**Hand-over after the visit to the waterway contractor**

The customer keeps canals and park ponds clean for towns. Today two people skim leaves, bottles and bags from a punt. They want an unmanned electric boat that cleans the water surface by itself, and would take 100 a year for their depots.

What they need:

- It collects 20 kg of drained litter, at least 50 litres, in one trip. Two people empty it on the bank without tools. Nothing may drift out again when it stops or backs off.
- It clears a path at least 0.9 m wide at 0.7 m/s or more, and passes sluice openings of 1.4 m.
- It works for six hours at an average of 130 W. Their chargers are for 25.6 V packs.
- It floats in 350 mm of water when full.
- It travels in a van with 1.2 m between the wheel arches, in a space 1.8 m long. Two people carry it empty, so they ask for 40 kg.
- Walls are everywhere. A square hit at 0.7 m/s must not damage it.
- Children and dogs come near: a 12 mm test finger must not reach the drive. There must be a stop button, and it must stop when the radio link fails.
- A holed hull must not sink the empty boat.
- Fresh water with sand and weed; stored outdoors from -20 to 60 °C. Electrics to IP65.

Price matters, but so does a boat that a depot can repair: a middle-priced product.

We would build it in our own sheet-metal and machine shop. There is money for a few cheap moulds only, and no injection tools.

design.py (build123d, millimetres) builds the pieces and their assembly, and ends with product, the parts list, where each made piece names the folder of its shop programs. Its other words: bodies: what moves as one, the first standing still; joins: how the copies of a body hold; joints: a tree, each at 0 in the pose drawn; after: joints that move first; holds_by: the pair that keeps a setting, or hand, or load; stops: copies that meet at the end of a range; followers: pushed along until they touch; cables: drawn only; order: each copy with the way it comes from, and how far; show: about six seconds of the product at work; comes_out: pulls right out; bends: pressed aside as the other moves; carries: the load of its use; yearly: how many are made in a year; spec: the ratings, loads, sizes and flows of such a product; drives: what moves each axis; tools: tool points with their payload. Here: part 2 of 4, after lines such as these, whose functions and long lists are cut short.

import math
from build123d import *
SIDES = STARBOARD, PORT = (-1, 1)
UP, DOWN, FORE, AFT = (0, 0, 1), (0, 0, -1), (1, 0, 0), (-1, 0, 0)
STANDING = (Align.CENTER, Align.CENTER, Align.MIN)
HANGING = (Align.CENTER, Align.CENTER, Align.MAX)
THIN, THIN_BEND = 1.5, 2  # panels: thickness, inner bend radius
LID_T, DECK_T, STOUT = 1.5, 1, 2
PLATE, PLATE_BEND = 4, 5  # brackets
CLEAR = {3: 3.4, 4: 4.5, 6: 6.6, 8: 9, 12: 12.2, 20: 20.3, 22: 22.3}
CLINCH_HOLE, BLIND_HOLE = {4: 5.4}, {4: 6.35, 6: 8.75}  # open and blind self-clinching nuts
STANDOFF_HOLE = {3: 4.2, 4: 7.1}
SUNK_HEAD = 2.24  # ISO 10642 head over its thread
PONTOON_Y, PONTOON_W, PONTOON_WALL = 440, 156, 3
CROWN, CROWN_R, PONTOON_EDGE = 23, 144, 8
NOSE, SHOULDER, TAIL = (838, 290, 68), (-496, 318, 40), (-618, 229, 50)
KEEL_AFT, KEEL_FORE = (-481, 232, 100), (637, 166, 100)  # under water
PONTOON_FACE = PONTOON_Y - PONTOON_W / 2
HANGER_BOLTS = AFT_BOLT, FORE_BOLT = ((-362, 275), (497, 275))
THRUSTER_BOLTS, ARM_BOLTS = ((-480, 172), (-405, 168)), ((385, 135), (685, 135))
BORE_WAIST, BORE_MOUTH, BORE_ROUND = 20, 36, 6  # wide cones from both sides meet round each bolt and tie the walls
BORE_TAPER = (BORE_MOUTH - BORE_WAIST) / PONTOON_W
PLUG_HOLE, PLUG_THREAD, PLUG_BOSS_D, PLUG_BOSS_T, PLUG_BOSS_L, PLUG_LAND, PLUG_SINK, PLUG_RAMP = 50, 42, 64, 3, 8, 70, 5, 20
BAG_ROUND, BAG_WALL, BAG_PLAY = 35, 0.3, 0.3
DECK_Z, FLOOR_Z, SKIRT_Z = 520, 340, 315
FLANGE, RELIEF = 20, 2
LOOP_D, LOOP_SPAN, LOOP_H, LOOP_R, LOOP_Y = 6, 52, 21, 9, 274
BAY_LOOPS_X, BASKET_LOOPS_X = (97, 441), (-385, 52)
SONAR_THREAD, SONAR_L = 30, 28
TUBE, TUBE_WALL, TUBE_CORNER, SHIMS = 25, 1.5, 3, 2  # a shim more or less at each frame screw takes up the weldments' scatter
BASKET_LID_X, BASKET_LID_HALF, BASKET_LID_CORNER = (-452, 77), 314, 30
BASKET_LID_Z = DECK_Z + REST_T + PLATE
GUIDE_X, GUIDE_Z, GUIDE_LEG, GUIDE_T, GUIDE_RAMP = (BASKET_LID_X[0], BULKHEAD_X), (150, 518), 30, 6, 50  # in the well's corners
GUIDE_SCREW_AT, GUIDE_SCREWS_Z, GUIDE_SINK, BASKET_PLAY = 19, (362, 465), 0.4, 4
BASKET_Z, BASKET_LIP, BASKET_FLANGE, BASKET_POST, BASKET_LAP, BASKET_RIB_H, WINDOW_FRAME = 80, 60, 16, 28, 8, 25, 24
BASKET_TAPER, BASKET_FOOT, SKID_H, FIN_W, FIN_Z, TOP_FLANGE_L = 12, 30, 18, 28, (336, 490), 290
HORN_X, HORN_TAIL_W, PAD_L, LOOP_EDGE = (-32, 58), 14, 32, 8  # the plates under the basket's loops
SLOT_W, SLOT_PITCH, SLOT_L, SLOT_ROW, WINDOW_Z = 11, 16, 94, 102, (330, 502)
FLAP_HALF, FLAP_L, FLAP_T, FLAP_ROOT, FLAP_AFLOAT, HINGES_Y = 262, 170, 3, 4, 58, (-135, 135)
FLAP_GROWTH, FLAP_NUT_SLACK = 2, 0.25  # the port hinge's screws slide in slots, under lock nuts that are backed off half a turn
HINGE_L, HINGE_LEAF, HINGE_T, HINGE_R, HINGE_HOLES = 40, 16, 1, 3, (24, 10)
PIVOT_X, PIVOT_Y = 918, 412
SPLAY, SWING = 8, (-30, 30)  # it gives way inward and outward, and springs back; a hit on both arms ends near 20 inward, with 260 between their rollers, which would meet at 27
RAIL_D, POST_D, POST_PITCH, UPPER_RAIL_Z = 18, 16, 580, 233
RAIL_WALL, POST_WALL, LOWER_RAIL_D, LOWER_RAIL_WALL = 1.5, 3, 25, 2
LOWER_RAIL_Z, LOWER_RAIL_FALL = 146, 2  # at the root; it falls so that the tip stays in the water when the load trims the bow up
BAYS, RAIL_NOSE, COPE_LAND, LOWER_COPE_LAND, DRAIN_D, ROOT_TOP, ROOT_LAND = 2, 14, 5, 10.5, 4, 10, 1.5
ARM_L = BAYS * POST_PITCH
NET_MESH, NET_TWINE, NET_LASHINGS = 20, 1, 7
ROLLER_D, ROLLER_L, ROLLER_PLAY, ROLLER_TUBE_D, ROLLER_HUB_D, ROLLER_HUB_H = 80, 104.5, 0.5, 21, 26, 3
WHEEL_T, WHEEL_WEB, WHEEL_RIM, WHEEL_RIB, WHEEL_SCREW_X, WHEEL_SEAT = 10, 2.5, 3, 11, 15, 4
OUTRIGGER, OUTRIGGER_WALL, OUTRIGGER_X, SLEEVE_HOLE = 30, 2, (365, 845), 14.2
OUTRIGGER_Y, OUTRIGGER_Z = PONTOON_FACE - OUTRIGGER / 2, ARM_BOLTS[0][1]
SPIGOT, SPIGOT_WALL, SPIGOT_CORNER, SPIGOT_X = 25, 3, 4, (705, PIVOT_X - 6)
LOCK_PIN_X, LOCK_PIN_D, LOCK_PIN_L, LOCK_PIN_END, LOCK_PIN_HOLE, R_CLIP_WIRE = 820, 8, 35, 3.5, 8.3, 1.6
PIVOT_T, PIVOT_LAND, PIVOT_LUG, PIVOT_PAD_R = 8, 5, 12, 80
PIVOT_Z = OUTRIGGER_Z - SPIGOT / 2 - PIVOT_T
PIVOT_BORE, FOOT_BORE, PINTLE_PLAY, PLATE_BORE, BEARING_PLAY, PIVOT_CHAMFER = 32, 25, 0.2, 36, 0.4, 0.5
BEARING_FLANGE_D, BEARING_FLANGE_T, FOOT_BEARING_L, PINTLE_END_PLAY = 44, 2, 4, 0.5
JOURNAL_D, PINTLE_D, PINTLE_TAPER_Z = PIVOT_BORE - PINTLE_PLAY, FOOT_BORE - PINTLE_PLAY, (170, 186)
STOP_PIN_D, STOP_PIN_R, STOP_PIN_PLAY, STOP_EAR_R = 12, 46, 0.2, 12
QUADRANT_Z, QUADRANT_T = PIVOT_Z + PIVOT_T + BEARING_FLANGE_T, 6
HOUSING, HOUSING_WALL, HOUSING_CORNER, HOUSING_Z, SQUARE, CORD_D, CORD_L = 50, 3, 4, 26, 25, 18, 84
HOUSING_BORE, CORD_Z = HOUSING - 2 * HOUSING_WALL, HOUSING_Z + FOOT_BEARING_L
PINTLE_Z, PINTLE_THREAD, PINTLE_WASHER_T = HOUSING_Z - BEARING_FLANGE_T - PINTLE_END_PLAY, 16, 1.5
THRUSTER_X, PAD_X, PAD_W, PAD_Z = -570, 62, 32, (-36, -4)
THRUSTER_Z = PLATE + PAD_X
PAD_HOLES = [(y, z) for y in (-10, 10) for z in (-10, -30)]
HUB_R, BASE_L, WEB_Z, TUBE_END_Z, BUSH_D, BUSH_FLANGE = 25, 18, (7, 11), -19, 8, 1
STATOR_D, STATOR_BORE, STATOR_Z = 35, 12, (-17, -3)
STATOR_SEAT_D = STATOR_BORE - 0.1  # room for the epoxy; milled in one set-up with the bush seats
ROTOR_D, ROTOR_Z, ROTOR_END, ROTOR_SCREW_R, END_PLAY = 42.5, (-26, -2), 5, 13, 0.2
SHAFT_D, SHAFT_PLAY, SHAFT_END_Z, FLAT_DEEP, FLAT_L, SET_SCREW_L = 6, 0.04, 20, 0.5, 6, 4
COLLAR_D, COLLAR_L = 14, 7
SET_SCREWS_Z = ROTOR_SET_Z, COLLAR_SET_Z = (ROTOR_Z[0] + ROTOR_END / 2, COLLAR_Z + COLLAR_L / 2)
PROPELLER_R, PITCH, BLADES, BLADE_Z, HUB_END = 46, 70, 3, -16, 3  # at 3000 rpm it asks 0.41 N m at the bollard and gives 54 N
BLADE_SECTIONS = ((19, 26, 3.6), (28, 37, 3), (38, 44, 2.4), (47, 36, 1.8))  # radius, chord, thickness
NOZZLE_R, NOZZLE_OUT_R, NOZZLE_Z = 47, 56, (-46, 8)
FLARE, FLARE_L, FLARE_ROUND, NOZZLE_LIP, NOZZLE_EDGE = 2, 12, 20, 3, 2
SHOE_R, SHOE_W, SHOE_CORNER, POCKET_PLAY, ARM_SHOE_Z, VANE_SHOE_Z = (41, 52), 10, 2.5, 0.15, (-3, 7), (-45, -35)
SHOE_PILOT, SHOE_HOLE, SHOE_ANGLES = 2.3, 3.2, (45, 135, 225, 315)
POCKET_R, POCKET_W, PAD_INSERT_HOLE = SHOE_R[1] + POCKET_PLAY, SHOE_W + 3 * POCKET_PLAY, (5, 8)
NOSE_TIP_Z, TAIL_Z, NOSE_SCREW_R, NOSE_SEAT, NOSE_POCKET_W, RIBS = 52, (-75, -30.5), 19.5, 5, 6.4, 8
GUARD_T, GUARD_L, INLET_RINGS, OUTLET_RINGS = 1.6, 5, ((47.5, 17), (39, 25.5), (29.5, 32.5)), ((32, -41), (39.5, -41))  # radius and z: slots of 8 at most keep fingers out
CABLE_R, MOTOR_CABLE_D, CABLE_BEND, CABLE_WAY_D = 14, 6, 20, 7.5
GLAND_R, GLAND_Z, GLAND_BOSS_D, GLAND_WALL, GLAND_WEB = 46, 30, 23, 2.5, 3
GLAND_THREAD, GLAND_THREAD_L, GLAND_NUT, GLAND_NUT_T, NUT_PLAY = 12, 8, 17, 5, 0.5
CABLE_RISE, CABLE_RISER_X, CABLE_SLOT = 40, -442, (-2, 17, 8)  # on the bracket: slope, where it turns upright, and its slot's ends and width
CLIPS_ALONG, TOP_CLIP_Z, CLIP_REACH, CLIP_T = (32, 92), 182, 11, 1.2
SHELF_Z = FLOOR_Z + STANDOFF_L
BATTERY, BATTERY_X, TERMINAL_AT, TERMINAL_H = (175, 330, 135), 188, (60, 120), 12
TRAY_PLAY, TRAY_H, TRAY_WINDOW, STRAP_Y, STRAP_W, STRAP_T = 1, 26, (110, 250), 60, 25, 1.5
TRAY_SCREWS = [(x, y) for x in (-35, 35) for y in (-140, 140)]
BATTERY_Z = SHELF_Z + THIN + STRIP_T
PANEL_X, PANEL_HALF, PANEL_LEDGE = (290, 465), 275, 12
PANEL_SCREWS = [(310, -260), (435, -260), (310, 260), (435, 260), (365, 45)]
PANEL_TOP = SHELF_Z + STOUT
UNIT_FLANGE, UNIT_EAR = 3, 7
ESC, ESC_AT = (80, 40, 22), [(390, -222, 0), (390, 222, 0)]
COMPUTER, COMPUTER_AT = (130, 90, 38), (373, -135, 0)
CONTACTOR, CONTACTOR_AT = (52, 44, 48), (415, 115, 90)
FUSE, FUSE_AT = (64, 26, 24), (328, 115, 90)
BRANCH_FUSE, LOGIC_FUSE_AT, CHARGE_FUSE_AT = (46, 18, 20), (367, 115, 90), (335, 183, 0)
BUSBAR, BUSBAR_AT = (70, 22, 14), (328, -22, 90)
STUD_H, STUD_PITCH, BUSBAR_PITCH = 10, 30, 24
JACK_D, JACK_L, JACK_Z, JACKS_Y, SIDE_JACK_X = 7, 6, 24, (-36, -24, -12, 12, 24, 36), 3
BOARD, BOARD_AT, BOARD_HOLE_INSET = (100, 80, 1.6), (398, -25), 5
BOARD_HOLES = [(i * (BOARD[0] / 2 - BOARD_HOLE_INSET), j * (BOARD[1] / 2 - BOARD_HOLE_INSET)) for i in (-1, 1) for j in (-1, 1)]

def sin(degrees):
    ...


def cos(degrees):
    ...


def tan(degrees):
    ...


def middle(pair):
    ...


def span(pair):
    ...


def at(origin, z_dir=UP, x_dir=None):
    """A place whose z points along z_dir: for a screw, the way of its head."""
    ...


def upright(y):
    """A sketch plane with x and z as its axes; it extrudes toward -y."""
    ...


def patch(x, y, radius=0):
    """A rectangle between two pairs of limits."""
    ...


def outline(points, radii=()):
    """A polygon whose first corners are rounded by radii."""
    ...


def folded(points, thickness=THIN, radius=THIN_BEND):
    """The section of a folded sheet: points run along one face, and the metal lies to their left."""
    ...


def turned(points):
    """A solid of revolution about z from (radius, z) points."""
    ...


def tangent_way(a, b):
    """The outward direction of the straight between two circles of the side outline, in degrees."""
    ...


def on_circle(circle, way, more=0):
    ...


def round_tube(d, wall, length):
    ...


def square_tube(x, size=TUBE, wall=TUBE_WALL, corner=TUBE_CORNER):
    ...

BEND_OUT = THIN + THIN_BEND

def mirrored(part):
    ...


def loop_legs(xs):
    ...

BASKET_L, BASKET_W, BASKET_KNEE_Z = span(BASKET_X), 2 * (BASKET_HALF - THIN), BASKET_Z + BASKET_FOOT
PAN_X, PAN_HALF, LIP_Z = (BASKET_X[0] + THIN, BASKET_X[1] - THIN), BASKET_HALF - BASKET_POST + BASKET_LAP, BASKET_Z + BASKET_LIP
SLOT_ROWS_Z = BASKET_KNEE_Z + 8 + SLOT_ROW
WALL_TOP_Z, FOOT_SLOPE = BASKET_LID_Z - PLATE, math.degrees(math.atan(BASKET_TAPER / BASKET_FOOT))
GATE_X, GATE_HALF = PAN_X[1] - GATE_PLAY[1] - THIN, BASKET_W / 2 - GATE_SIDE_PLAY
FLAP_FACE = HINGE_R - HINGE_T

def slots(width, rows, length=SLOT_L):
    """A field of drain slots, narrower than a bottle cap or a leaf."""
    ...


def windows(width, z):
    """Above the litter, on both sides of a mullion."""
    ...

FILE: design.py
def make_basket_side():
    """Its outer face is y = 0, and it is the same on both sides. Its folded corner posts run in the guides, and its skid leads it into the well."""
    end, post_z, skid_z = BASKET_L / 2, (BASKET_KNEE_Z + 10, WALL_TOP_Z), BASKET_Z - 3
    sole, cheek = end - THIN - BASKET_TAPER, end - BEND_OUT - RELIEF
    foot = [(sole, BASKET_Z), (cheek, BASKET_KNEE_Z - 10), (cheek, post_z[0])]
    with BuildPart() as side:
        extrude(Plane.XY.offset(post_z[0]) * folded([(end, -BASKET_POST), (end, 0), (-end, 0), (-end, -BASKET_POST)]), span(post_z))
        extrude(Plane.YZ * folded([(-BASKET_TAPER, skid_z - SKID_H), (0, skid_z), (0, post_z[0])]), sole, both=True)
        extrude(Plane.YZ * folded([(0, WALL_TOP_Z - 1), (0, BASKET_LID_Z), (-BASKET_FLANGE, BASKET_LID_Z)]), TOP_FLANGE_L / 2, both=True)
        extrude(Plane.XZ * outline(foot + [(-x, z) for x, z in foot[::-1]]), THIN)
        with BuildSketch(Plane.XZ):
            add(windows(BASKET_L, WINDOW_Z))
            with Locations(*[(s * BASKET_L / 4, SLOT_ROWS_Z) for s in SIDES]):
                add(slots(BASKET_L / 2, 2))
        extrude(amount=THIN, mode=Mode.SUBTRACT)
    return side.part


LOOP_PLATE_Y = (LOOP_Y - LOOP_SPAN / 2 - LOOP_EDGE, LOOP_Y + LOOP_SPAN / 2 + LOOP_EDGE)
HORN_SCREWS, LOOP_PAD_SCREWS = ([(x, y + s * LOOP_SPAN / 2) for s in SIDES] for x, y in ((BASKET_LOOPS_X[1], LOOP_Y), (0, 0)))


def loop_plate(shape, screws):
    """Its underside is z = 0, and is countersunk for a loop's screws."""
    with BuildPart() as plate:
        extrude(shape, PLATE)
        with Locations(*[at((x, y, 0), DOWN) for x, y in screws]):
            CounterSinkHole(CLEAR[3] / 2, 3 * SUNK_HEAD / 2, counter_sink_angle=90)
    return plate.part


def make_port_loop_horn():
    """Welded on the side and its front post, it reaches over the deck and carries the front loop, so that the lid carries nothing. The gate drops in beside it."""
    (tail, tip), (inner, outer), post, wall = HORN_X, LOOP_PLATE_Y, PAN_X[1] - 1, GATE_HALF + THIN
    return loop_plate(outline([(tail, wall), (post, wall), (post, inner), (tip, inner), (tip, outer), (0, outer), (tail, wall + HORN_TAIL_W)], (2, 1, 2, 3, 3, 10, 5)), HORN_SCREWS)


def make_starboard_loop_horn():
    return mirrored(make_port_loop_horn())


def make_loop_pad():
    """Welded across the side's top edge under the rear loop."""
    half = span(LOOP_PLATE_Y) / 2
    return loop_plate(patch((-PAD_L / 2, PAD_L / 2), (-half, half), 8), LOOP_PAD_SCREWS)


def make_basket_fin():
    """Stiffens the back and keys the basket: turned the wrong way round, it stands on the deck."""
    with BuildPart() as fin:
        extrude(Plane.XZ * outline([(-FIN_W, FIN_Z[0]), (-FIN_W, FIN_Z[1]), (0, FIN_Z[1]), (0, FIN_Z[0])], (3, FIN_W - 4)), STOUT / 2, both=True)
    return fin.part


def make_basket_flap():
    """A floating weir, with its hinges' pin on the y axis. It lifts 0.02 N m, so its edge lies at the surface at any load, dips from 0.1 m/s ahead, and rises to shut the mouth astern."""
    with BuildPart() as flap:
        with BuildSketch(Plane.YZ.offset(FLAP_FACE)):
            add(patch((-FLAP_HALF, FLAP_HALF), (FLAP_ROOT, FLAP_L), 6))
            fixed, sliding = ([(y + s * HINGE_HOLES[0] / 2, HINGE_HOLES[1]) for s in SIDES] for y in HINGES_Y)
            with Locations(*fixed):
                Circle(CLEAR[3] / 2, mode=Mode.SUBTRACT)
            with Locations(*sliding):  # it shrinks in cold water and grows in the sun without binding its hinges
                SlotCenterToCenter(2 * FLAP_GROWTH, CLEAR[3], mode=Mode.SUBTRACT)
        extrude(amount=-FLAP_T)
    return flap.part


def make_basket_rib():
    """Stands across the middle of the slotted bottom."""
    with BuildPart() as rib:
        extrude(Plane.YZ * patch((-BASKET_W / 2, BASKET_W / 2), (0, BASKET_RIB_H)), STOUT / 2, both=True)
    return rib.part


def make_basket_lid():
    """The loops' screws clamp it on horns and pads."""
    (back, front), half, corner = BASKET_LID_X, BASKET_LID_HALF, BASKET_LID_CORNER
    with BuildPart() as lid:
        with BuildSketch():
            add(outline([(back, corner - half), (back + corner, -half), (front, -half), (front, half), (back + corner, half), (back, half - corner)], 6 * [3]))
            with Locations(*loop_legs(BASKET_LOOPS_X)):
                Circle(CLEAR[3] / 2, mode=Mode.SUBTRACT)
        extrude(amount=LID_T)
    return lid.part


GUIDE_SEATS = [at((*point, z), way) for z in GUIDE_SCREWS_Z for point, way in (((GUIDE_SCREW_AT, GUIDE_T), (0, 1, 0)), ((GUIDE_T, GUIDE_SCREW_AT), FORE))]
GUIDE_SINK_D = 6 * SUNK_HEAD + 2 * GUIDE_SINK


def make_basket_guide():
    """A slick angle from the deck down past the water line; its top is cut to a ramp. Both legs are drilled, so that it fits any corner."""
    with BuildPart() as guide:
        with BuildSketch(Plane.XY.offset(GUIDE_Z[0])):
            Polygon((0, 0), (GUIDE_LEG, 0), (GUIDE_LEG, GUIDE_T), (GUIDE_T, GUIDE_T), (GUIDE_T, GUIDE_LEG), (0, GUIDE_LEG), align=None)
        extrude(amount=span(GUIDE_Z))
        split(bisect_by=Plane((0, 0, GUIDE_Z[1]), z_dir=(tan(GUIDE_RAMP), tan(GUIDE_RAMP), 1)), keep=Keep.BOTTOM)
        with Locations(*GUIDE_SEATS):
            Cylinder(CLEAR[6] / 2, GUIDE_T, align=HANGING, mode=Mode.SUBTRACT)
            Cone(CLEAR[6] / 2, GUIDE_SINK_D / 2, (GUIDE_SINK_D - CLEAR[6]) / 2, align=HANGING, mode=Mode.SUBTRACT)
    return guide.part


# ---------------------------------------------------------------- Guide arms

def rail(d, wall, x):
    with BuildPart() as tube:
        with BuildSketch(Plane.YZ.offset(x[0])):
            Circle(d / 2)
            Circle(d / 2 - wall, mode=Mode.SUBTRACT)
        extrude(amount=span(x))
    return tube.part


RAIL_X, RAIL_DRAINS_X, UPPER_DRAIN_X = (COPE_LAND, ARM_L + RAIL_NOSE), (200, ARM_L - 20), 23
ROOT_POST_Z = (PINTLE_Z - UPPER_RAIL_Z, ROOT_TOP)
JOURNAL_Z, SQUARE_Z = ([z - UPPER_RAIL_Z for z in (CORD_Z, top)] for top in (QUADRANT_Z + QUADRANT_T, CORD_Z + CORD_L))
TAPER_Z = [z - UPPER_RAIL_Z for z in PINTLE_TAPER_Z]
LOWER_RAIL = Location((0, 0, LOWER_RAIL_Z - UPPER_RAIL_Z), (0, LOWER_RAIL_FALL, 0))  # from the upper rail's root


def rail_gap(x):
    """Between the rails' axes, so far along the arm."""
    return UPPER_RAIL_Z - LOWER_RAIL_Z + x * tan(LOWER_RAIL_FALL)


def make_upper_rail():
    with BuildPart() as tube:
        add(rail(RAIL_D, RAIL_WALL, RAIL_X))
        Hole(RAIL_D / 2)  # coped to the root post
        with Locations((UPPER_DRAIN_X, 0)):
            Cylinder(DRAIN_D / 2, RAIL_D, align=HANGING, mode=Mode.SUBTRACT)  # drains the anodising bath
    return tube.part


def make_lower_rail():
    """Carries most of a knock at the arm's tip; under water."""
    with BuildPart() as tube:
        add(rail(LOWER_RAIL_D, LOWER_RAIL_WALL, RAIL_X))
        Cylinder(PINTLE_D / 2, 2 * LOWER_RAIL_D, rotation=(0, -LOWER_RAIL_FALL, 0), mode=Mode.SUBTRACT)  # coped to the root post
        with Locations(*[(x, 0) for x in RAIL_DRAINS_X]):
            Hole(DRAIN_D / 2)  # a vent at its high end and a drain at its low end
    return tube.part


def post_ends(x):
    return LOWER_COPE_LAND - rail_gap(x), -COPE_LAND


def post_holes(x):
    """Height, diameter and fall of the two copes and the vent."""
    return (0, RAIL_D, 0), (-rail_gap(x), LOWER_RAIL_D, LOWER_RAIL_FALL), (middle(post_ends(x)), DRAIN_D, 0)


def rail_post(x):
    """Coped to both rails, and vented; z = 0 is the upper rail's axis."""
    with BuildPart() as tube:
        with Locations((0, 0, post_ends(x)[0])):
            add(round_tube(POST_D, POST_WALL, span(post_ends(x))))
        for z, d, fall in post_holes(x):
            with Locations((0, 0, z)):
                Cylinder(d / 2, 2 * POST_D, rotation=(0, 90 + fall, 0), mode=Mode.SUBTRACT)
    return tube.part


def make_arm_post():
    return rail_post(POST_PITCH)


def make_tip_post():
    return rail_post(ARM_L)


def make_root_post():
    """Its top slopes like the nose above it. Under the water line it swells into the arm's pintle: two journals, and between them the square that works the cords."""
    (foot, top), journal = ROOT_POST_Z, [(JOURNAL_D / 2, z) for z in JOURNAL_Z]
    with BuildPart() as post:
        add(turned([(0, foot), (PINTLE_D / 2, foot), (PINTLE_D / 2, JOURNAL_Z[0]), *journal, (PINTLE_D / 2, JOURNAL_Z[1]), (PINTLE_D / 2, TAPER_Z[0]), (RAIL_D / 2, TAPER_Z[1]), (RAIL_D / 2, top), (0, top)]))
        split(bisect_by=Plane((RAIL_D / 2 - ROOT_LAND, 0, top), z_dir=(-1, 0, 1)), keep=Keep.BOTTOM)
        with BuildSketch(Plane.XY.offset(SQUARE_Z[0])):
            Circle(JOURNAL_D)
            Rectangle(SQUARE, SQUARE, 45, mode=Mode.SUBTRACT)
        extrude(amount=span(SQUARE_Z), mode=Mode.SUBTRACT)
        with Locations((0, 0, foot)):
            Cylinder(4, PINTLE_THREAD + 2, align=STANDING, mode=Mode.SUBTRACT)  # M8
            Cylinder(3.4, PINTLE_THREAD + 5, align=STANDING, mode=Mode.SUBTRACT)
    return post.part


def make_arm_quadrant():
    """Welded to the root post from above only, it sets the arm's weight on the bearing's flange; its ear along x carries the stop pin."""
    flank = math.degrees(math.acos((BEARING_FLANGE_D / 2 - STOP_EAR_R) / STOP_PIN_R))
    with BuildPart() as plate:
        with BuildSketch():
            with BuildLine():
                disc = CenterArc((0, 0), BEARING_FLANGE_D / 2, flank, 360 - 2 * flank)
                ear = CenterArc((STOP_PIN_R, 0), STOP_EAR_R, -flank, 2 * flank)
                Line(ear @ 1, disc @ 0)
                Line(disc @ 1, ear @ 0)
            make_face()
            Circle(PIVOT_BORE / 2, mode=Mode.SUBTRACT)
            with Locations((STOP_PIN_R, 0)):
                Circle((STOP_PIN_D + STOP_PIN_PLAY) / 2, mode=Mode.SUBTRACT)
        extrude(amount=QUADRANT_T)
    return plate.part


STOP_PIN_L = QUADRANT_Z + QUADRANT_T - PIVOT_Z


def make_stop_pin():
    """Welded into the quadrant from above."""
    with BuildPart() as pin:
        Cylinder(STOP_PIN_D / 2, STOP_PIN_L, align=STANDING)
    return pin.part


# Bore, seat, length in the seat, flange
PIVOT_BEARING, FOOT_BEARING = (PIVOT_BORE, PLATE_BORE, PIVOT_T, BEARING_FLANGE_D), (FOOT_BORE, HOUSING_BORE, FOOT_BEARING_L, HOUSING)


def flanged_bearing(bore, seat, length, flange):
    """Its flange lies below z = 0."""
    with BuildPart() as bearing:
        Cylinder((seat - BEARING_PLAY) / 2, length, align=STANDING)
        Cylinder(flange / 2, BEARING_FLANGE_T, align=HANGING)
        Hole(bore / 2)
        chamfer(bearing.edges().filter_by(GeomType.CIRCLE).group_by(Axis.Z)[-1], PIVOT_CHAMFER)
    return bearing.part


def make_pivot_bearing():
    """Floats in the pivot plate."""
    return flanged_bearing(*PIVOT_BEARING)


def make_foot_bearing():
    """Centres the pintle's foot in the spring housing and keeps the cords in; the housing's corners drain past it."""
    return flanged_bearing(*FOOT_BEARING)


def make_spring_housing():
    """Welded under the pivot plate, square to the arm at rest."""
    return square_tube((HOUSING_Z, PIVOT_Z), HOUSING, HOUSING_WALL, HOUSING_CORNER)


def make_pivot_plate():
    """With +y outboard. The stop pin swings in the notch aft, between the lug and the pad under the spigot."""
    def point(turn, along, aside):
        return along * cos(SPLAY + turn) - aside * sin(SPLAY + turn), along * sin(SPLAY + turn) + aside * cos(SPLAY + turn)

    half, pin, inboard = HOUSING / 2 + PIVOT_LAND, STOP_PIN_D / 2, OUTRIGGER_Y - SPIGOT / 2 - PIVOT_LAND - PIVOT_Y
    (near, far), (inner, outer) = (STOP_PIN_R + s * (pin + 3) for s in SIDES), (180 + end for end in SWING)
    heel = point(outer, PIVOT_PAD_R, pin)
    with BuildPart() as plate:
        with BuildSketch():
            add(outline([point(0, half, -half), point(0, half, half), point(inner, far, -pin - PIVOT_LUG), point(inner, far, -pin), point(inner, near, -pin), point(outer, near, pin), heel, (heel[0], inboard), (0, inboard)],
                        (8, 8, 6, 2, 4, 4, 6, 5, 8)))
            Circle(PLATE_BORE / 2, mode=Mode.SUBTRACT)
        extrude(amount=PIVOT_T)
    return plate.part


WHEEL_Z = (ROLLER_L / 2 - ROLLER_HUB_H - WHEEL_T, ROLLER_L / 2 - ROLLER_HUB_H)
WHEEL_SCREWS = [at((WHEEL_SCREW_X, WHEEL_SEAT, s * middle(WHEEL_Z)), (0, 1, 0)) for s in SIDES]


def make_roller_half():
    """Two of them are screwed together round the tip post. The roller runs along a bank, so that the arm swings out instead of standing as a strut."""
    bore, hub, end = (POST_D + ROLLER_PLAY) / 2, ROLLER_HUB_D / 2, ROLLER_L / 2
    upper = [(ROLLER_TUBE_D / 2, WHEEL_Z[0]), (ROLLER_D / 2, WHEEL_Z[0]), (ROLLER_D / 2, WHEEL_Z[1]), (hub, WHEEL_Z[1]), (hub, end), (bore + 2, end), (bore, end - 2)]  # the bore's ends clear the post's welds
    with BuildPart() as half:
        add(turned(upper + [(r, -z) for r, z in upper[::-1]]))
        fillet(half.edges().filter_by(GeomType.CIRCLE).group_by(SortBy.RADIUS)[-1], 1)
        split(bisect_by=Plane.XZ, keep=Keep.BOTTOM)
        for s in SIDES:
            with BuildSketch(Plane.XY.offset(s * WHEEL_Z[0])):
                Circle(ROLLER_D / 2 - WHEEL_RIM)
                add(patch((-ROLLER_D, ROLLER_D), (WHEEL_RIB, ROLLER_D)), mode=Mode.INTERSECT)
            extrude(amount=s * (WHEEL_T - WHEEL_WEB), mode=Mode.SUBTRACT)
        with Locations(*WHEEL_SCREWS):
            Cylinder(SHOE_HOLE / 2, WHEEL_SEAT, align=HANGING, mode=Mode.SUBTRACT)
            Cylinder(3.1, ROLLER_D, align=STANDING, mode=Mode.SUBTRACT)
        with Locations(*[at((-WHEEL_SCREW_X, 0, s * middle(WHEEL_Z)), (0, 1, 0)) for s in SIDES]):
            Cylinder(SHOE_PILOT / 2, WHEEL_RIB, align=STANDING, mode=Mode.SUBTRACT)
    return half.part


def pinned_tube(x, size, wall, corner):
    with BuildPart() as tube:
        add(square_tube(x, size, wall, corner))
        with Locations((LOCK_PIN_X, 0)):
            Hole(LOCK_PIN_HOLE / 2)
    return tube.part


def make_arm_spigot():
    """With the lock pin drawn it slides forward out of the outrigger, and the arm comes off by hand."""
    return pinned_tube(SPIGOT_X, SPIGOT, SPIGOT_WALL, SPIGOT_CORNER)


def make_outrigger():
    """Its +y wall lies on the pontoon and passes the sleeves; the bolts draw the other wall onto their ends. The aft end is open and drains."""
    with BuildPart() as tube:
        add(pinned_tube(OUTRIGGER_X, OUTRIGGER, OUTRIGGER_WALL, TUBE_CORNER))
        for side, d in ((1, SLEEVE_HOLE), (-1, CLEAR[8])):
            with Locations(*[at((x, 0, 0), (0, side, 0)) for x, _ in ARM_BOLTS]):
                Cylinder(d / 2, OUTRIGGER, align=STANDING, mode=Mode.SUBTRACT)
    return tube.part


def guide_net(x):
    """Clear netting that fills a bay and is laced to both rails; the origin is the upper rail's root."""
    slack, twine = NET_TWINE / 3, NET_TWINE / 2
    head = -RAIL_D / 2 - slack - twine
    foot = lambda along: LOWER_RAIL_D / 2 + slack + twine - rail_gap(along)
    across, rows = round(span(x) / NET_MESH), round((head - foot(middle(x))) / NET_MESH)

    def mesh(i, j, inset):
        """The opening between the knots i along and j down."""
        ends = [x[0] + span(x) * k / across + s * inset for k, s in zip(i, (1, -1))]
        return Wire.make_polygon([(ends[a], head + (foot(ends[a]) - head) * j[b] / rows + (2 * b - 1) * inset) for a, b in ((0, 0), (0, 1), (1, 1), (1, 0))])

    netting = Face(mesh((0, across), (0, rows), -twine), [mesh((i, i + 1), (j, j + 1), twine) for i in range(across) for j in range(rows)])
    lashings = [at((x[0] + span(x) * (k + 0.5) / NET_LASHINGS + NET_MESH / 4, 0, 0), FORE) for k in range(NET_LASHINGS)]
    with BuildPart() as net:
        extrude(Plane.XZ * netting, twine, both=True)
        for place, d in ((Location(), RAIL_D), (LOWER_RAIL, LOWER_RAIL_D)):
            with Locations(*[place * lashing for lashing in lashings]):
                add(round_tube(d + 2 * NET_TWINE, NET_TWINE, NET_TWINE))
    return net.part


def make_guide_net():
    return guide_net((PINTLE_D / 2 + 3, POST_PITCH - POST_D / 2 - 3))


def make_outer_guide_net():
    return guide_net((POST_PITCH + POST_D / 2 + 3, ARM_L - ROLLER_D / 2 - 4))


# ---------------------------------------------------------------- Thrusters

THRUSTER_FOOT_X = (THRUSTER_X - 55, THRUSTER_X + 15)
THRUSTER_WEB = [(THRUSTER_FOOT_X[1], 26), (-371, 128), (-371, 198), (-500, 202), (THRUSTER_FOOT_X[0], 50)]
PAD_SCREWS = [(THRUSTER_X + z, PONTOON_Y + y) for y, z in PAD_HOLES]


def up_the_web(along):
    """The motor cable's way on the bracket, from its slot."""
    return THRUSTER_X + GLAND_Z + along * cos(CABLE_RISE), THRUSTER_Z + along * sin(CABLE_RISE)


CLIP_SEATS = [*[(*up_the_web(along), CABLE_RISE) for along in CLIPS_ALONG], (CABLE_RISER_X, TOP_CLIP_Z, 90)]  # x, z and the cable's slope
CLIP_SCREWS = [(x - CLIP_REACH * sin(slope), z + CLIP_REACH * cos(slope)) for x, z, slope in CLIP_SEATS]


def make_port_thruster_bracket():
    """A web on the pontoon's inner face, with a foot that lies under the nozzle and takes the ground."""
    inner, bend_z = PONTOON_FACE - PLATE, PLATE + PLATE_BEND
    with BuildPart() as bracket:
        with BuildSketch(upright(PONTOON_FACE)):
            add(outline([*THRUSTER_WEB, *[(x, bend_z) for x in THRUSTER_FOOT_X]], (12, 12, 12, 20, 30)))
            with Locations(*THRUSTER_BOLTS):
                Circle(CLEAR[8] / 2, mode=Mode.SUBTRACT)
            with Locations(up_the_web(middle(CABLE_SLOT))):
                SlotOverall(span(CABLE_SLOT) + 2, CABLE_SLOT[2], CABLE_RISE, mode=Mode.SUBTRACT)
        extrude(amount=PLATE)
        extrude(Plane.YZ.offset(THRUSTER_FOOT_X[0]) * folded([(inner, bend_z + 1), (inner, 0), (PONTOON_Y + 26, 0)], PLATE, PLATE_BEND), span(THRUSTER_FOOT_X))
        fillet(bracket.edges().filter_by(Axis.Z).group_by(Axis.Y)[-1], 12)
        with Locations(*[at((x, y, 0), DOWN) for x, y in PAD_SCREWS]):
            CounterSinkHole(CLEAR[4] / 2, 4 * SUNK_HEAD / 2, counter_sink_angle=90)
        with Locations(*[at((x, PONTOON_FACE, z), (0, 1, 0)) for x, z in CLIP_SCREWS]):
            CounterSinkHole(CLEAR[4] / 2, 4 * SUNK_HEAD / 2, counter_sink_angle=90)
    return bracket.part


def make_starboard_thruster_bracket():
    return mirrored(make_port_thruster_bracket())


def shoe_screws(z):
    return [Rot(0, 0, a) * at((NOZZLE_OUT_R, 0, middle(z)), FORE) for a in SHOE_ANGLES]


def struts(root_z, shoe_z, thickness):
    """Four swept struts from the hub to shoes that lie in the nozzle's pockets."""
    with BuildPart() as strut:
        extrude(Plane.XZ * outline([(HUB_R - 2, root_z[0]), (SHOE_R[0] + 1, shoe_z[0] + 1), (SHOE_R[0] + 1, shoe_z[1] - 1), (HUB_R - 2, root_z[1])]), thickness / 2, both=True)
        fillet(strut.edges().filter_by(lambda e: e.length > 18), thickness / 2 - 0.4)
        extrude(Plane.XY.offset(shoe_z[0]) * patch(SHOE_R, (-SHOE_W / 2, SHOE_W / 2), SHOE_CORNER), span(shoe_z))
        with Locations(at((SHOE_R[1], 0, middle(shoe_z)), FORE)):
            Cylinder(SHOE_PILOT / 2, span(SHOE_R) - 1, align=HANGING, mode=Mode.SUBTRACT)
    return [Rot(0, 0, a) * strut.part for a in SHOE_ANGLES]


NOSE_SCREWS = [(s * NOSE_SCREW_R * cos(45), s * NOSE_SCREW_R * sin(45)) for s in SIDES]
LIP_R, LIP_L = 23.5, 2
GLAND_SEAT = at((0, GLAND_R, GLAND_Z), (0, 1, 0), (0, 0, 1))

def make_thruster_base():
    arms, wall_r = struts((1, BASE_L - 1), ARM_SHOE_Z, 4), HUB_R - 4
    with BuildPart() as base:
        add(turned([(0, TUBE_END_Z), (STATOR_SEAT_D / 2 - 0.5, TUBE_END_Z), (STATOR_SEAT_D / 2, TUBE_END_Z + 0.5), (STATOR_SEAT_D / 2, STATOR_Z[1]), (7.5, STATOR_Z[1]), (7.5, WEB_Z[0]),
                    (wall_r, WEB_Z[0]), (wall_r, 0), (LIP_R, 0), (LIP_R, -LIP_L), (HUB_R, -LIP_L), (HUB_R, BASE_L), (wall_r, BASE_L), (wall_r, WEB_Z[1]), (0, WEB_Z[1])]))
        add(arms)
        with Locations(*[(x, y, WEB_Z[1]) for x, y in NOSE_SCREWS]):
            Cylinder(4.5, BASE_L - WEB_Z[1], align=STANDING)
        with Locations(*[(x, y, BASE_L) for x, y in NOSE_SCREWS]):
            Cylinder(2, 7, align=HANGING, mode=Mode.SUBTRACT)  # M3 inserts
        Hole(BUSH_D / 2)  # H7 for both bushes
        with Locations(*[(0, s * CABLE_R) for s in SIDES]):
            Hole(CABLE_WAY_D / 2)  # the cable takes the one toward the bracket
        extrude(Plane.XZ * patch((wall_r - 1, HUB_R + 1), (COLLAR_SET_Z - 2.5, BASE_L + 1)), 2.5, both=True, mode=Mode.SUBTRACT)  # way for the collar's key
    return base.part


def ogive(base_z, tip_z):
    with BuildPart() as cone:
        with BuildSketch(Plane.XZ):
            with BuildLine():
                Polyline((2, tip_z), (0, tip_z), (0, base_z), (HUB_R, base_z))
                TangentArc((HUB_R, base_z), (2, tip_z), tangent=(0, math.copysign(1, tip_z - base_z)))
            make_face()
        revolve(axis=Axis.Z)
    return cone.part


def guard_rings(rings):
    return [Pos(0, 0, z - GUARD_L / 2) * round_tube(2 * radius + GUARD_T, GUARD_T, GUARD_L) for radius, z in rings]


def make_nose_cone():
    """Its ribs shed weed over the nozzle's lip, and carry the finger guard's rings. The cable leaves by a gland that points at the bracket, and a web closes the gap behind it."""
    cone, lip_z = ogive(BASE_L, NOSE_TIP_Z), NOZZLE_Z[1] + 0.6
    with BuildPart() as rib:
        extrude(Plane.XZ * outline([(NOZZLE_OUT_R - 1, lip_z + 4), (36, 33), (11, 43), (11, 37), (33, 28), (NOZZLE_OUT_R - 6, lip_z + 2), (NOZZLE_OUT_R - 6, lip_z), (NOZZLE_OUT_R - 1, lip_z)], (4, 25, 0, 0, 20)), 1.2, both=True)
    with BuildPart() as nose:
        add(cone)
        add([Rot(0, 0, (k + 0.5) * 360 / RIBS) * rib.part for k in range(RIBS)])
        add(guard_rings(INLET_RINGS))
        with Locations(GLAND_SEAT):
            Cylinder(GLAND_BOSS_D / 2, GLAND_R - CABLE_R, align=HANGING)
        reach, shelf = PONTOON_W / 2 - 1, GLAND_Z - GLAND_NUT / 2 - 1
        extrude(Plane.YZ * outline([(reach, lip_z), (reach, shelf), (GLAND_R - 1, shelf), (GLAND_R - 1, GLAND_Z), (HUB_R + 1, GLAND_Z), (HUB_R + 1, lip_z)]), GLAND_WEB / 2, both=True)
        with Locations((0, 0, BASE_L)):
            Cone(12, 5, 20, align=STANDING, mode=Mode.SUBTRACT)
        with BuildSketch(Plane.XY.offset(BASE_L + NOSE_SEAT)):  # the screws' pockets are open to the outside, and shed sand
            for screw in NOSE_SCREWS:
                SlotArc(Edge.make_line(screw, Vector(screw).normalized() * HUB_R), NOSE_POCKET_W)
        extrude(amount=NOSE_TIP_Z - BASE_L - NOSE_SEAT, mode=Mode.SUBTRACT)
        with Locations(*NOSE_SCREWS):
            Hole(CLEAR[3] / 2)
        with BuildSketch(Plane.XY.offset(GLAND_Z - CABLE_BEND)) as way:
            with Locations((0, CABLE_R)):
                Circle(CABLE_WAY_D / 2)
        revolve(way.sketch, Axis((0, CABLE_R + CABLE_BEND, GLAND_Z - CABLE_BEND), AFT), 90, mode=Mode.SUBTRACT)
        hole, slot = GLAND_THREAD / 2 + NUT_PLAY / 2, (GLAND_NUT + NUT_PLAY) / 2
        with Locations(GLAND_SEAT):  # the gland's hole ends in a funnel for the cable
            add(turned([(0, 0), (hole, 0), (hole, -GLAND_THREAD_L - 1), (0, -GLAND_THREAD_L - 1 - hole)]), mode=Mode.SUBTRACT)
        with BuildSketch(Plane(GLAND_SEAT).offset(-GLAND_WALL)):  # its locknut drops into a slot from the front
            RegularPolygon(slot, 6, major_radius=False)
            add(patch((0, GLAND_BOSS_D), (-slot, slot)))
        extrude(amount=-GLAND_NUT_T - NUT_PLAY, mode=Mode.SUBTRACT)
    return nose.part


def make_tail_cone():
    cone, vanes = ogive(TAIL_Z[1], TAIL_Z[0]), struts((-46, -33), VANE_SHOE_Z, 3)
    with BuildPart() as tail:
        add(cone)
        add(vanes)
        add(guard_rings(OUTLET_RINGS))
        with Locations((0, 0, TAIL_Z[1])):
            Cone(6, HUB_R - 5, 32, align=HANGING, mode=Mode.SUBTRACT)
    return tail.part


def pad_section():
    """The nozzle's outside where it carries the mounting pad."""
    with BuildSketch() as section:
        Circle(NOZZLE_OUT_R)
        add(patch((0, PAD_X), (-PAD_W / 2, PAD_W / 2)))
        fillet(section.vertices().group_by(Axis.X)[-2], 7)
        fillet(section.vertices().group_by(Axis.X)[-1], 3)
    return section.sketch


def make_nozzle():
    (rear, front), mouth = NOZZLE_Z, NOZZLE_R + FLARE
    wall = outline([(NOZZLE_R, front - FLARE_L), (mouth, front), (NOZZLE_OUT_R, front), (NOZZLE_OUT_R, rear), (mouth, rear), (NOZZLE_R, rear + FLARE_L)],
                   (FLARE_ROUND, NOZZLE_LIP, NOZZLE_EDGE, NOZZLE_EDGE, NOZZLE_LIP, FLARE_ROUND))
    pocket = patch((SHOE_R[0] - SHOE_CORNER, POCKET_R), (-POCKET_W / 2, POCKET_W / 2), SHOE_CORNER)
    with BuildPart() as nozzle:
        extrude(Plane.XY.offset(PAD_Z[0]) * pad_section(), span(PAD_Z))
        Hole(mouth)
        revolve(Plane.XZ * wall, Axis.Z)
        with Locations(*[at((PAD_X, y, z), FORE) for y, z in PAD_HOLES]):
            Cylinder(PAD_INSERT_HOLE[0] / 2, PAD_INSERT_HOLE[1], align=HANGING, mode=Mode.SUBTRACT)  # M4 inserts
        for z in ((ARM_SHOE_Z[0], front), (rear, VANE_SHOE_Z[1])):
            for a in SHOE_ANGLES:
                extrude(Location((0, 0, z[0]), (0, 0, a)) * pocket, span(z), mode=Mode.SUBTRACT)
        with Locations(*shoe_screws(ARM_SHOE_Z), *shoe_screws(VANE_SHOE_Z)):
            Cylinder(SHOE_HOLE / 2, NOZZLE_OUT_R - SHOE_R[0], align=HANGING, mode=Mode.SUBTRACT)
    return nozzle.part


ROTOR_SCREWS = [(0, s * ROTOR_SCREW_R) for s in SIDES]
HUB_Z = (ROTOR_Z[0] - HUB_END, -0.8)


def propeller(hand):
    """Three blades of even pitch on a hub that is screwed over the motor's bell."""
    with BuildPart() as blade:
        for radius, chord, thickness in BLADE_SECTIONS:
            with BuildSketch(Plane((radius, 0, BLADE_Z), (0, 1, 0), FORE)):
                SlotOverall(chord, thickness, rotation=hand * math.degrees(math.atan(PITCH / (math.tau * radius))))
        loft()
        Cylinder(PROPELLER_R, 4 * PITCH, rotation=(0, 0, 180), mode=Mode.INTERSECT)
    step_r, step_z = LIP_R - 0.6, -LIP_L - 0.8  # with the base's lip, a labyrinth against sand and line
    with BuildPart() as screw:
        add(turned([(0, HUB_Z[0]), (HUB_R, HUB_Z[0]), (HUB_R, step_z), (step_r, step_z), (step_r, HUB_Z[1]), (0, HUB_Z[1])]), rotation=(0, 0, 60))
        add([Rot(0, 0, k * 360 / BLADES) * blade.part for k in range(BLADES)])
        with Locations((0, 0, ROTOR_Z[0])):
            Cylinder(ROTOR_D / 2 + 0.15, BASE_L + span(ROTOR_Z), align=STANDING, mode=Mode.SUBTRACT)
        with Locations(*[at((x, y, HUB_Z[0]), DOWN) for x, y in ROTOR_SCREWS]):
            CounterSinkHole(CLEAR[3] / 2, 3 * SUNK_HEAD / 2, counter_sink_angle=90)
    return screw.part


def make_starboard_propeller():
    return propeller(1)


def make_port_propeller():
    return propeller(-1)


ROTOR_BOSS_Z = TUBE_END_Z - BUSH_FLANGE - END_PLAY
SHAFT_CHAMFER, SHAFT_LEAD_IN = 0.5, 0.4
FLAT_X = (SHAFT_D - SHAFT_PLAY) / 2 - FLAT_DEEP


def make_thruster_shaft():
    with BuildPart() as shaft:
        with Locations((0, 0, ROTOR_Z[0])):
            Cylinder((SHAFT_D - SHAFT_PLAY) / 2, SHAFT_END_Z - ROTOR_Z[0], align=STANDING)
        chamfer(shaft.edges().group_by(Axis.Z)[-1], SHAFT_CHAMFER)
        with Locations(*[at((FLAT_X, 0, z), FORE) for z in SET_SCREWS_Z]):
            Box(FLAT_L, FLAT_L, SHAFT_D, align=STANDING, mode=Mode.SUBTRACT)
    return shaft.part


def make_shaft_collar():
    with BuildPart() as collar:
        add(round_tube(COLLAR_D, (COLLAR_D - SHAFT_D) / 2, COLLAR_L))
        chamfer(collar.edges().group_by(Axis.Z)[0].sort_by(SortBy.RADIUS)[0], SHAFT_LEAD_IN)
        with Locations(at((0, 0, COLLAR_L / 2), FORE)):
            Cylinder(1.5, COLLAR_D, align=STANDING, mode=Mode.SUBTRACT)  # M3
    return collar.part


def make_motor_stator():
    """Twelve slots with their windings, potted to run in water."""
    rear, front = STATOR_Z
    with BuildPart() as stator:
        add(turned([(STATOR_BORE / 2, rear), (8.5, rear), (8.5, rear - 2), (16.5, rear - 2), (16.5, rear), (STATOR_D / 2, rear), (STATOR_D / 2, front), (16.5, front), (16.5, front + 2),
                    (8.5, front + 2), (8.5, front), (STATOR_BORE / 2, front)]))
        with PolarLocations(STATOR_D / 2, 12, 15):
            Box(1.6, 1.6, 4 * span(STATOR_Z), mode=Mode.SUBTRACT)
    return stator.part


def make_motor_rotor():
    """A bell with fourteen coated magnets."""
    rear, front = ROTOR_Z
    floor, can_r = rear + ROTOR_END, ROTOR_D / 2 - 1.3
    with BuildPart() as rotor:
        add(turned([(SHAFT_D / 2, rear), (ROTOR_D / 2, rear), (ROTOR_D / 2, front), (can_r, front), (can_r, floor), (6, floor), (6, ROTOR_BOSS_Z), (SHAFT_D / 2, ROTOR_BOSS_Z)]))
        with Locations((0, 0, middle(STATOR_Z))):
            with PolarLocations(STATOR_D / 2 + 1.75, 14):
                Box(2.5, 6.5, span(STATOR_Z))
        with Locations(*ROTOR_SCREWS):
            Hole(1.5)  # M3
        with Locations(at((0, 0, ROTOR_SET_Z), FORE)):
            Cylinder(1.5, ROTOR_D, align=STANDING, mode=Mode.SUBTRACT)  # M3
    return rotor.part


def make_shaft_bush():
    """Drawn 0.05 over its seat for the press fit; rotor and collar keep it there."""
    seat = (BUSH_D + 0.05) / 2
    with BuildPart() as bush:
        add(turned([(SHAFT_D / 2, -5), (seat - 0.3, -5), (seat, -4.5), (seat, 0), (6, 0), (6, BUSH_FLANGE), (SHAFT_D / 2 + 0.3, BUSH_FLANGE), (SHAFT_D / 2, BUSH_FLANGE - 0.3)]))
    return bush.part


# ---------------------------------------------------------------- Inside the bay

TRAY_HALF = (BATTERY[0] / 2 + TRAY_PLAY + THIN_BEND + THIN, BATTERY[1] / 2 + TRAY_PLAY + THIN_BEND + THIN)


def make_battery_tray():
    """A cross-shaped blank: four flanges with open corners."""
    half_x, half_y = TRAY_HALF
    with BuildPart() as tray:
        extrude(Plane.XZ * folded([(-half_x, TRAY_H), (-half_x, 0), (half_x, 0), (half_x, TRAY_H)]), half_y - 3 * BEND_OUT, both=True)
        extrude(Plane.YZ * folded([(-half_y, TRAY_H), (-half_y, 0), (half_y, 0), (half_y, TRAY_H)]), half_x - 3 * BEND_OUT, both=True)
        with Locations(*TRAY_SCREWS):
            Hole(CLEAR[4] / 2 + 0.25)
        with BuildSketch():
            RectangleRounded(*TRAY_WINDOW, 15)
        extrude(amount=THIN, mode=Mode.SUBTRACT)
    return tray.part


def unit_place(where, z=PANEL_TOP):
    x, y, turn = where
    return Location((x, y, z), (0, 0, turn))


def unit_ears(size):
    return [(s * (size[0] / 2 + UNIT_EAR), 0) for s in SIDES]


UNITS = [(ESC, ESC_AT[0]), (ESC, ESC_AT[1]), (COMPUTER, COMPUTER_AT), (CONTACTOR, CONTACTOR_AT), (FUSE, FUSE_AT), (BRANCH_FUSE, LOGIC_FUSE_AT), (BRANCH_FUSE, CHARGE_FUSE_AT), (BUSBAR, BUSBAR_AT)]
UNIT_SCREWS = [(x + e * cos(turn), y + e * sin(turn)) for size, (x, y, turn) in UNITS for e, _ in unit_ears(size)]
BOARD_SCREWS = [(BOARD_AT[0] + x, BOARD_AT[1] + y) for x, y in BOARD_HOLES]


def make_equipment_plate():
    """Carries the electrics and spreads the speed controllers' heat."""
    with BuildPart() as plate:
        with BuildSketch():
            add(patch(PANEL_X, (-PANEL_HALF, PANEL_HALF), 8))
            for holes, d in ((PANEL_SCREWS, CLEAR[4] + 0.5), (UNIT_SCREWS, CLINCH_HOLE[4]), (BOARD_SCREWS, STANDOFF_HOLE[3])):
                with Locations(*holes):
                    Circle(d / 2, mode=Mode.SUBTRACT)
            for (length, width, _), where in ((COMPUTER, COMPUTER_AT), (BOARD, BOARD_AT)):
                with Locations(where[:2]):
                    RectangleRounded(length - 2 * PANEL_LEDGE, width - 2 * PANEL_LEDGE, 10, mode=Mode.SUBTRACT)
        extrude(amount=STOUT)
    return plate.part


def make_control_board():
    with BuildPart() as board:
        with BuildSketch():
            Rectangle(*BOARD[:2])
            with Locations(*BOARD_HOLES):
                Circle(1.6, mode=Mode.SUBTRACT)
        extrude(amount=BOARD[2])
    return board.part


# ---------------------------------------------------------------- Bought units

def flanged_unit(size, studs=(), fins=0):
    """A housing with two screw ears, and its terminal studs or cooling fins."""
    length, width, height = size
    with BuildPart() as unit:
        with BuildSketch():
            RectangleRounded(length + 4 * UNIT_EAR, min(width, 30) - 2, 5)
            with Locations(*unit_ears(size)):
                Circle(CLEAR[4] / 2, mode=Mode.SUBTRACT)
        extrude(amount=UNIT_FLANGE)
        with BuildSketch():
            RectangleRounded(length, width, 3)
        extrude(amount=height)
        for x in studs:
            with Locations((x, 0, height)):
                Cylinder(6, 4, align=STANDING)
                Cylinder(3, STUD_H, align=STANDING)
        if fins:
            with Locations((0, 0, height)):
                with GridLocations(0, (width - 8) / fins, 1, fins):
                    Box(length, (width - 8) / fins / 2, 8, mode=Mode.SUBTRACT)
    return unit.part


def make_speed_controller():
    return flanged_unit(ESC, fins=6)


def make_navigation_computer():
    with BuildPart() as computer:
        add(flanged_unit(COMPUTER, fins=10))
        with Locations(*[at((COMPUTER[0] / 2, y, JACK_Z), FORE) for y in JACKS_Y], at((SIDE_JACK_X, COMPUTER[1] / 2, JACK_Z), (0, 1, 0))):
            Cylinder(JACK_D / 2, JACK_L, align=STANDING)
    return computer.part


def make_contactor():
    return flanged_unit(CONTACTOR, (-STUD_PITCH / 2, STUD_PITCH / 2))


def make_fuse_holder():
    return flanged_unit(FUSE, (-STUD_PITCH / 2, STUD_PITCH / 2))


def make_branch_fuse_holder():
    return flanged_unit(BRANCH_FUSE, (-STUD_PITCH / 2, STUD_PITCH / 2))


def make_negative_busbar():
    return flanged_unit(BUSBAR, (-BUSBAR_PITCH, 0, BUSBAR_PITCH))


def make_battery():
    with BuildPart() as battery:
        with BuildSketch():
            RectangleRounded(*BATTERY[:2], 8)
        extrude(amount=BATTERY[2])
        chamfer(battery.edges().group_by(Axis.Z)[-1], 2)
        with Locations(*[(TERMINAL_AT[0], s * TERMINAL_AT[1], BATTERY[2]) for s in SIDES]):
            Cylinder(9, 5, align=STANDING)
            Cylinder(4, TERMINAL_H, align=STANDING)
    return battery.part


def make_terminal_boot():
    """Covers a battery post; the lead leaves along x."""
    with BuildPart() as boot:
        add(turned([(8.8, 0), (11, 0), (11, TERMINAL_H + 2), (9, TERMINAL_H + 4), (0, TERMINAL_H + 4), (0, TERMINAL_H + 2), (8.8, TERMINAL_H + 2)]))
        with Locations(at((0, 0, TERMINAL_H - 3), FORE)):
            Cylinder(3.5, 12, align=STANDING, mode=Mode.SUBTRACT)
    return boot.part


def make_battery_strap():
    """Webbing drawn tight round battery and tray, with its cam buckle on top."""
    top = BATTERY_Z - SHELF_Z + BATTERY[2]
    side = [(TRAY_HALF[0], 0), (TRAY_HALF[0], TRAY_H + 1), (BATTERY[0] / 2, top)]
    with BuildPart() as strap:
        with BuildSketch(Plane.XZ):
            bundle = outline(side + [(-x, z) for x, z in side[::-1]], (BEND_OUT, 0, BEND_OUT, BEND_OUT, 0, BEND_OUT))
            offset(bundle, STRAP_T)
            add(bundle, mode=Mode.SUBTRACT)
        extrude(amount=STRAP_W / 2, both=True)
        with Locations((0, 0, top + STRAP_T)):
            Box(40, STRAP_W + 6, 8, align=STANDING)
    return strap.part


def barrel(d, length, head):
    """A fitting whose thread points to -z; head is its (radius, z) outline above the panel."""
    return turned([(0, -length), (d / 2, -length), (d / 2, 0), *head, (0, head[-1][1])])


def make_sonar_sensor():
    return barrel(SONAR_THREAD, SONAR_L, [(20, 0), (20, 2), (19, 3)])


SOCKET_L, CAMERA_L, AERIAL_STUD_L, PROBE = 22, 40, 12, (30, 16, 8)
NUT_SEAT = 2  # the panel for which the stop button's nut is drawn
STOP_COLLAR, STOP_COLLAR_H, STOP_HEAD, STOP_HEAD_H, STOP_RISE, STOP_TRAVEL, STOP_STEM = 29.5, 11, 40, 19, 39, 5, 18.04
STOP_NECK, STOP_L, STOP_BLOCK, STOP_NUT, STOP_NUT_H, STOP_POLES = 13, 47, (9.7, 38), 29, 6, 28


def make_stop_body():
    with BuildPart() as body:
        add(barrel(22, STOP_NECK, [(STOP_COLLAR / 2, 0), (STOP_COLLAR / 2, STOP_COLLAR_H)]))
        fillet(body.edges().group_by(Axis.Z)[-1], 1.2)
        with Locations((0, 0, STOP_COLLAR_H)):
            Cylinder(STOP_STEM / 2 + 0.15, 2 * STOP_TRAVEL + 2, mode=Mode.SUBTRACT)
    return body.part


def make_stop_head():
    with BuildPart() as head:
        with Locations((0, 0, STOP_RISE)):
            Cylinder(STOP_HEAD / 2, STOP_HEAD_H, align=HANGING)
        fillet(head.edges().group_by(Axis.Z)[-1], STOP_HEAD_H / 2)
        fillet(head.edges().group_by(Axis.Z)[0], 1.5)
        with Locations((0, 0, STOP_COLLAR_H - 0.8)):
            Cylinder(STOP_STEM / 2, STOP_RISE - STOP_COLLAR_H - 2, align=STANDING)
    return head.part


def make_stop_nut():
    with BuildPart() as ring:
        with BuildSketch(Plane.XY.offset(-NUT_SEAT)):
            Circle(STOP_NUT / 2)
            with PolarLocations(STOP_NUT / 2, 12):
                Circle(0.05 * STOP_NUT, mode=Mode.SUBTRACT)
            Circle(11, mode=Mode.SUBTRACT)
        extrude(amount=-STOP_NUT_H)
    return ring.part


def make_stop_contacts():
    with BuildPart() as contacts:
        with Locations((0, 0, -STOP_NECK)):
            Box(STOP_COLLAR, STOP_COLLAR, 6, align=HANGING)
        fillet(contacts.edges().filter_by(Axis.Z), 2)
        with Locations((0, 0, -STOP_L)):
            Box(*STOP_BLOCK, STOP_L - STOP_NECK - 6, align=STANDING)
        for s in SIDES:
            with Locations((0, s * STOP_BLOCK[1] / 2, 8 - STOP_L)):
                Box(4.5, 12, 4.5, mode=Mode.SUBTRACT)  # the wire goes in here
            with Locations((0, s * STOP_POLES / 2, -STOP_L)):
                Cylinder(3.25, 6, mode=Mode.SUBTRACT)
            with Locations((0, s * STOP_POLES / 2, 2.2 - STOP_L)):
                Cylinder(2.75, 2.4)
    return contacts.part


def make_charge_socket():
    return barrel(22, SOCKET_L, [(14.5, 0), (14.5, 3), (13, 3), (13, 15), (11, 17)])


def make_camera():
    return barrel(22, CAMERA_L, [(15, 0), (15, 4), (12, 6), (9, 6), (9, 5)])


def make_breather():
    return barrel(12, 10, [(8.5, 0), (8.5, 4), (7, 6)])


def make_plug_boss():
    """Spun into the pontoon's wall until it welds."""
    return turned([(PLUG_THREAD / 2, -PLUG_BOSS_L), (PLUG_HOLE / 2 - 1, -PLUG_BOSS_L), (PLUG_HOLE / 2, -PONTOON_WALL), (PLUG_HOLE / 2, 0), (PLUG_BOSS_D / 2, 0), (PLUG_BOSS_D / 2 - 2, PLUG_BOSS_T), (PLUG_THREAD / 2, PLUG_BOSS_T)])


def make_pontoon_plug():
    """Its seal lies under the head, and its membrane vent at the foot of the key's socket."""
    r = PLUG_THREAD / 2
    with BuildPart() as plug:
        add(turned([(r - 2.5, -PLUG_BOSS_L - 2), (r, -PLUG_BOSS_L - 2), (r, 0), (r + 6, 0), (r + 5, 2), (0, 2), (0, -8), (12, -8), (12, -1), (r - 2.5, -1)]))
        with BuildSketch(Plane.XY.offset(2)):
            RegularPolygon(17 / 2, 6, major_radius=False)
        extrude(amount=-8, mode=Mode.SUBTRACT)
    return plug.part


def bag_body(inset):
    """So far inside both walls, both crowns and the nearest bolts' cones."""
    flat, swing = PONTOON_W / 2 - PONTOON_WALL - BAG_ROUND, CROWN_R - PONTOON_WALL - BAG_ROUND
    crown = CROWN - PONTOON_WALL - swing + math.sqrt(swing ** 2 - flat ** 2) - inset
    cone = BORE_WAIST / 2 + PONTOON_WALL + flat * BORE_TAPER + inset
    with BuildSketch(Plane.XZ) as side:
        add(outline([on_circle(circle, tangent_way(*pair), crown) for pair in ((NOSE, SHOULDER), (KEEL_AFT, KEEL_FORE)) for circle in pair]))
        add(patch((AFT_BOLT[0] + cone, ARM_BOLTS[0][0] - cone), (0, DECK_Z)), mode=Mode.INTERSECT)
    with BuildPart() as body:
        extrude(side.sketch, flat + BAG_ROUND - inset, both=True)
        fillet(body.edges(), BAG_ROUND - inset)
    return body.part


def make_buoyancy_bag():
    """Goes in rolled through the plug's boss, and is blown up until it fills the room between the bolts' cones. It floats its side of the boat if the pontoon is holed."""
    skin, room = bag_body(BAG_PLAY), bag_body(BAG_PLAY + BAG_WALL)
    with BuildPart() as bag:
        add(skin)
        add(room, mode=Mode.SUBTRACT)
    return bag.part


def make_cable_gland():
    """Body, seal and dome nut as tightened on the cable."""
    with BuildPart() as gland:
        add(barrel(GLAND_THREAD, GLAND_THREAD_L, [(6, 5.5), (8.35, 5.5), (8.35, 16), (7.95, 17), (6, 22)]))
        with BuildSketch():
            RegularPolygon(7.5, 6, major_radius=False)
        extrude(amount=3.5)
        Hole(MOTOR_CABLE_D / 2 + 0.1)
    return gland.part


def make_gnss_antenna():
    return barrel(12, AERIAL_STUD_L, [(28, 0), (28, 10), (20, 19), (12, 21)])


def make_radio_antenna():
    return barrel(12, AERIAL_STUD_L, [(23, 0), (23, 11), (19, 16)])


def make_radar():
    with BuildPart() as radar:
        Box(24, 70, 36, align=STANDING)
        fillet(radar.edges().filter_by(Axis.X).group_by(Axis.Z)[-1], 5)
        Cylinder(6, AERIAL_STUD_L, align=HANGING)
    return radar.part


ISOLATOR_L, ISOLATOR_STUD_X = 38, 12


def make_isolator():
    """It stands behind the panel, whose inner face is z = 0."""
    with BuildPart() as switch:
        Cylinder(23, ISOLATOR_L, align=HANGING)
        Cylinder(11, 14, align=STANDING)
        Box(6, 20, 30, align=STANDING)
        with Locations(*[(s * ISOLATOR_STUD_X, 0, -ISOLATOR_L) for s in SIDES]):
            Cylinder(3, STUD_H, align=HANGING)
    return switch.part


def make_leak_probe():
    with BuildPart() as probe:
        Box(*PROBE, align=STANDING)
        fillet(probe.edges().filter_by(Axis.Z), 3)
    return probe.part


def make_lock_pin():
    """ISO 2341 B; its cross hole runs along x."""
    r = LOCK_PIN_D / 2
    with BuildPart() as pin:
        add(turned([(0, -LOCK_PIN_L), (r - 0.8, -LOCK_PIN_L), (r, 2 - LOCK_PIN_L), (r, 0), (7, 0), (7, 2), (6, 3), (0, 3)]))
        with Locations(at((0, 0, LOCK_PIN_END - LOCK_PIN_L), FORE)):
            Hole(1)
    return pin.part


def make_r_clip():
    """DIN 11024; its straight leg lies on x, and the other springs over the pin at the origin."""
    grip, loop, bend, y = (LOCK_PIN_D + R_CLIP_WIRE) / 2, 2.4 * R_CLIP_WIRE, 2 * R_CLIP_WIRE, 3.2 * R_CLIP_WIRE
    x = math.sqrt((grip + bend) ** 2 - y ** 2)
    back, tip = -x - math.sqrt((bend + loop) ** 2 - (y - loop) ** 2), 18
    f, g = loop / (loop + bend), grip / (grip + bend)
    with BuildPart() as clip:
        with BuildLine() as wire:
            leg = Line((tip, 0), (back, 0))
            for point in ((back - f * (x + back), loop + f * (y - loop)), (-g * x, g * y), (g * x, g * y), (x + 0.77 * bend, y - 0.64 * bend)):
                leg = TangentArc(leg @ 1, point, tangent=leg % 1)
        with BuildSketch(Plane.YZ.offset(tip)):
            Circle(R_CLIP_WIRE / 2)
        sweep(path=wire.line)
    return clip.part


def hinge_leaf(side, knuckles):
    """The pin runs along x above the face that is screwed down; the leaf lies toward +y or -y."""
    with BuildPart() as leaf:
        with BuildSketch():
            add(patch((-HINGE_L / 2, HINGE_L / 2), (side * (HINGE_R + 0.5), side * HINGE_LEAF)))
            add([patch(x, (0, side * HINGE_LEAF)) for x in knuckles])
            with Locations(*[(s * HINGE_HOLES[0] / 2, side * HINGE_HOLES[1]) for s in SIDES]):
                Circle(CLEAR[3] / 2, mode=Mode.SUBTRACT)
        extrude(amount=HINGE_T)
        for x in knuckles:
            with Locations(at((x[0], 0, HINGE_R), FORE)):
                Cylinder(HINGE_R - 0.1, span(x), align=STANDING)
        with Locations(at((0, 0, HINGE_R), FORE)):
            Cylinder(1.5, HINGE_L) if side < 0 else Cylinder(1.6, HINGE_L, mode=Mode.SUBTRACT)
    return leaf.part


def make_hinge_fixed_leaf():
    return hinge_leaf(-1, [(-HINGE_L / 2, -HINGE_L / 4), (HINGE_L / 4, HINGE_L / 2)])
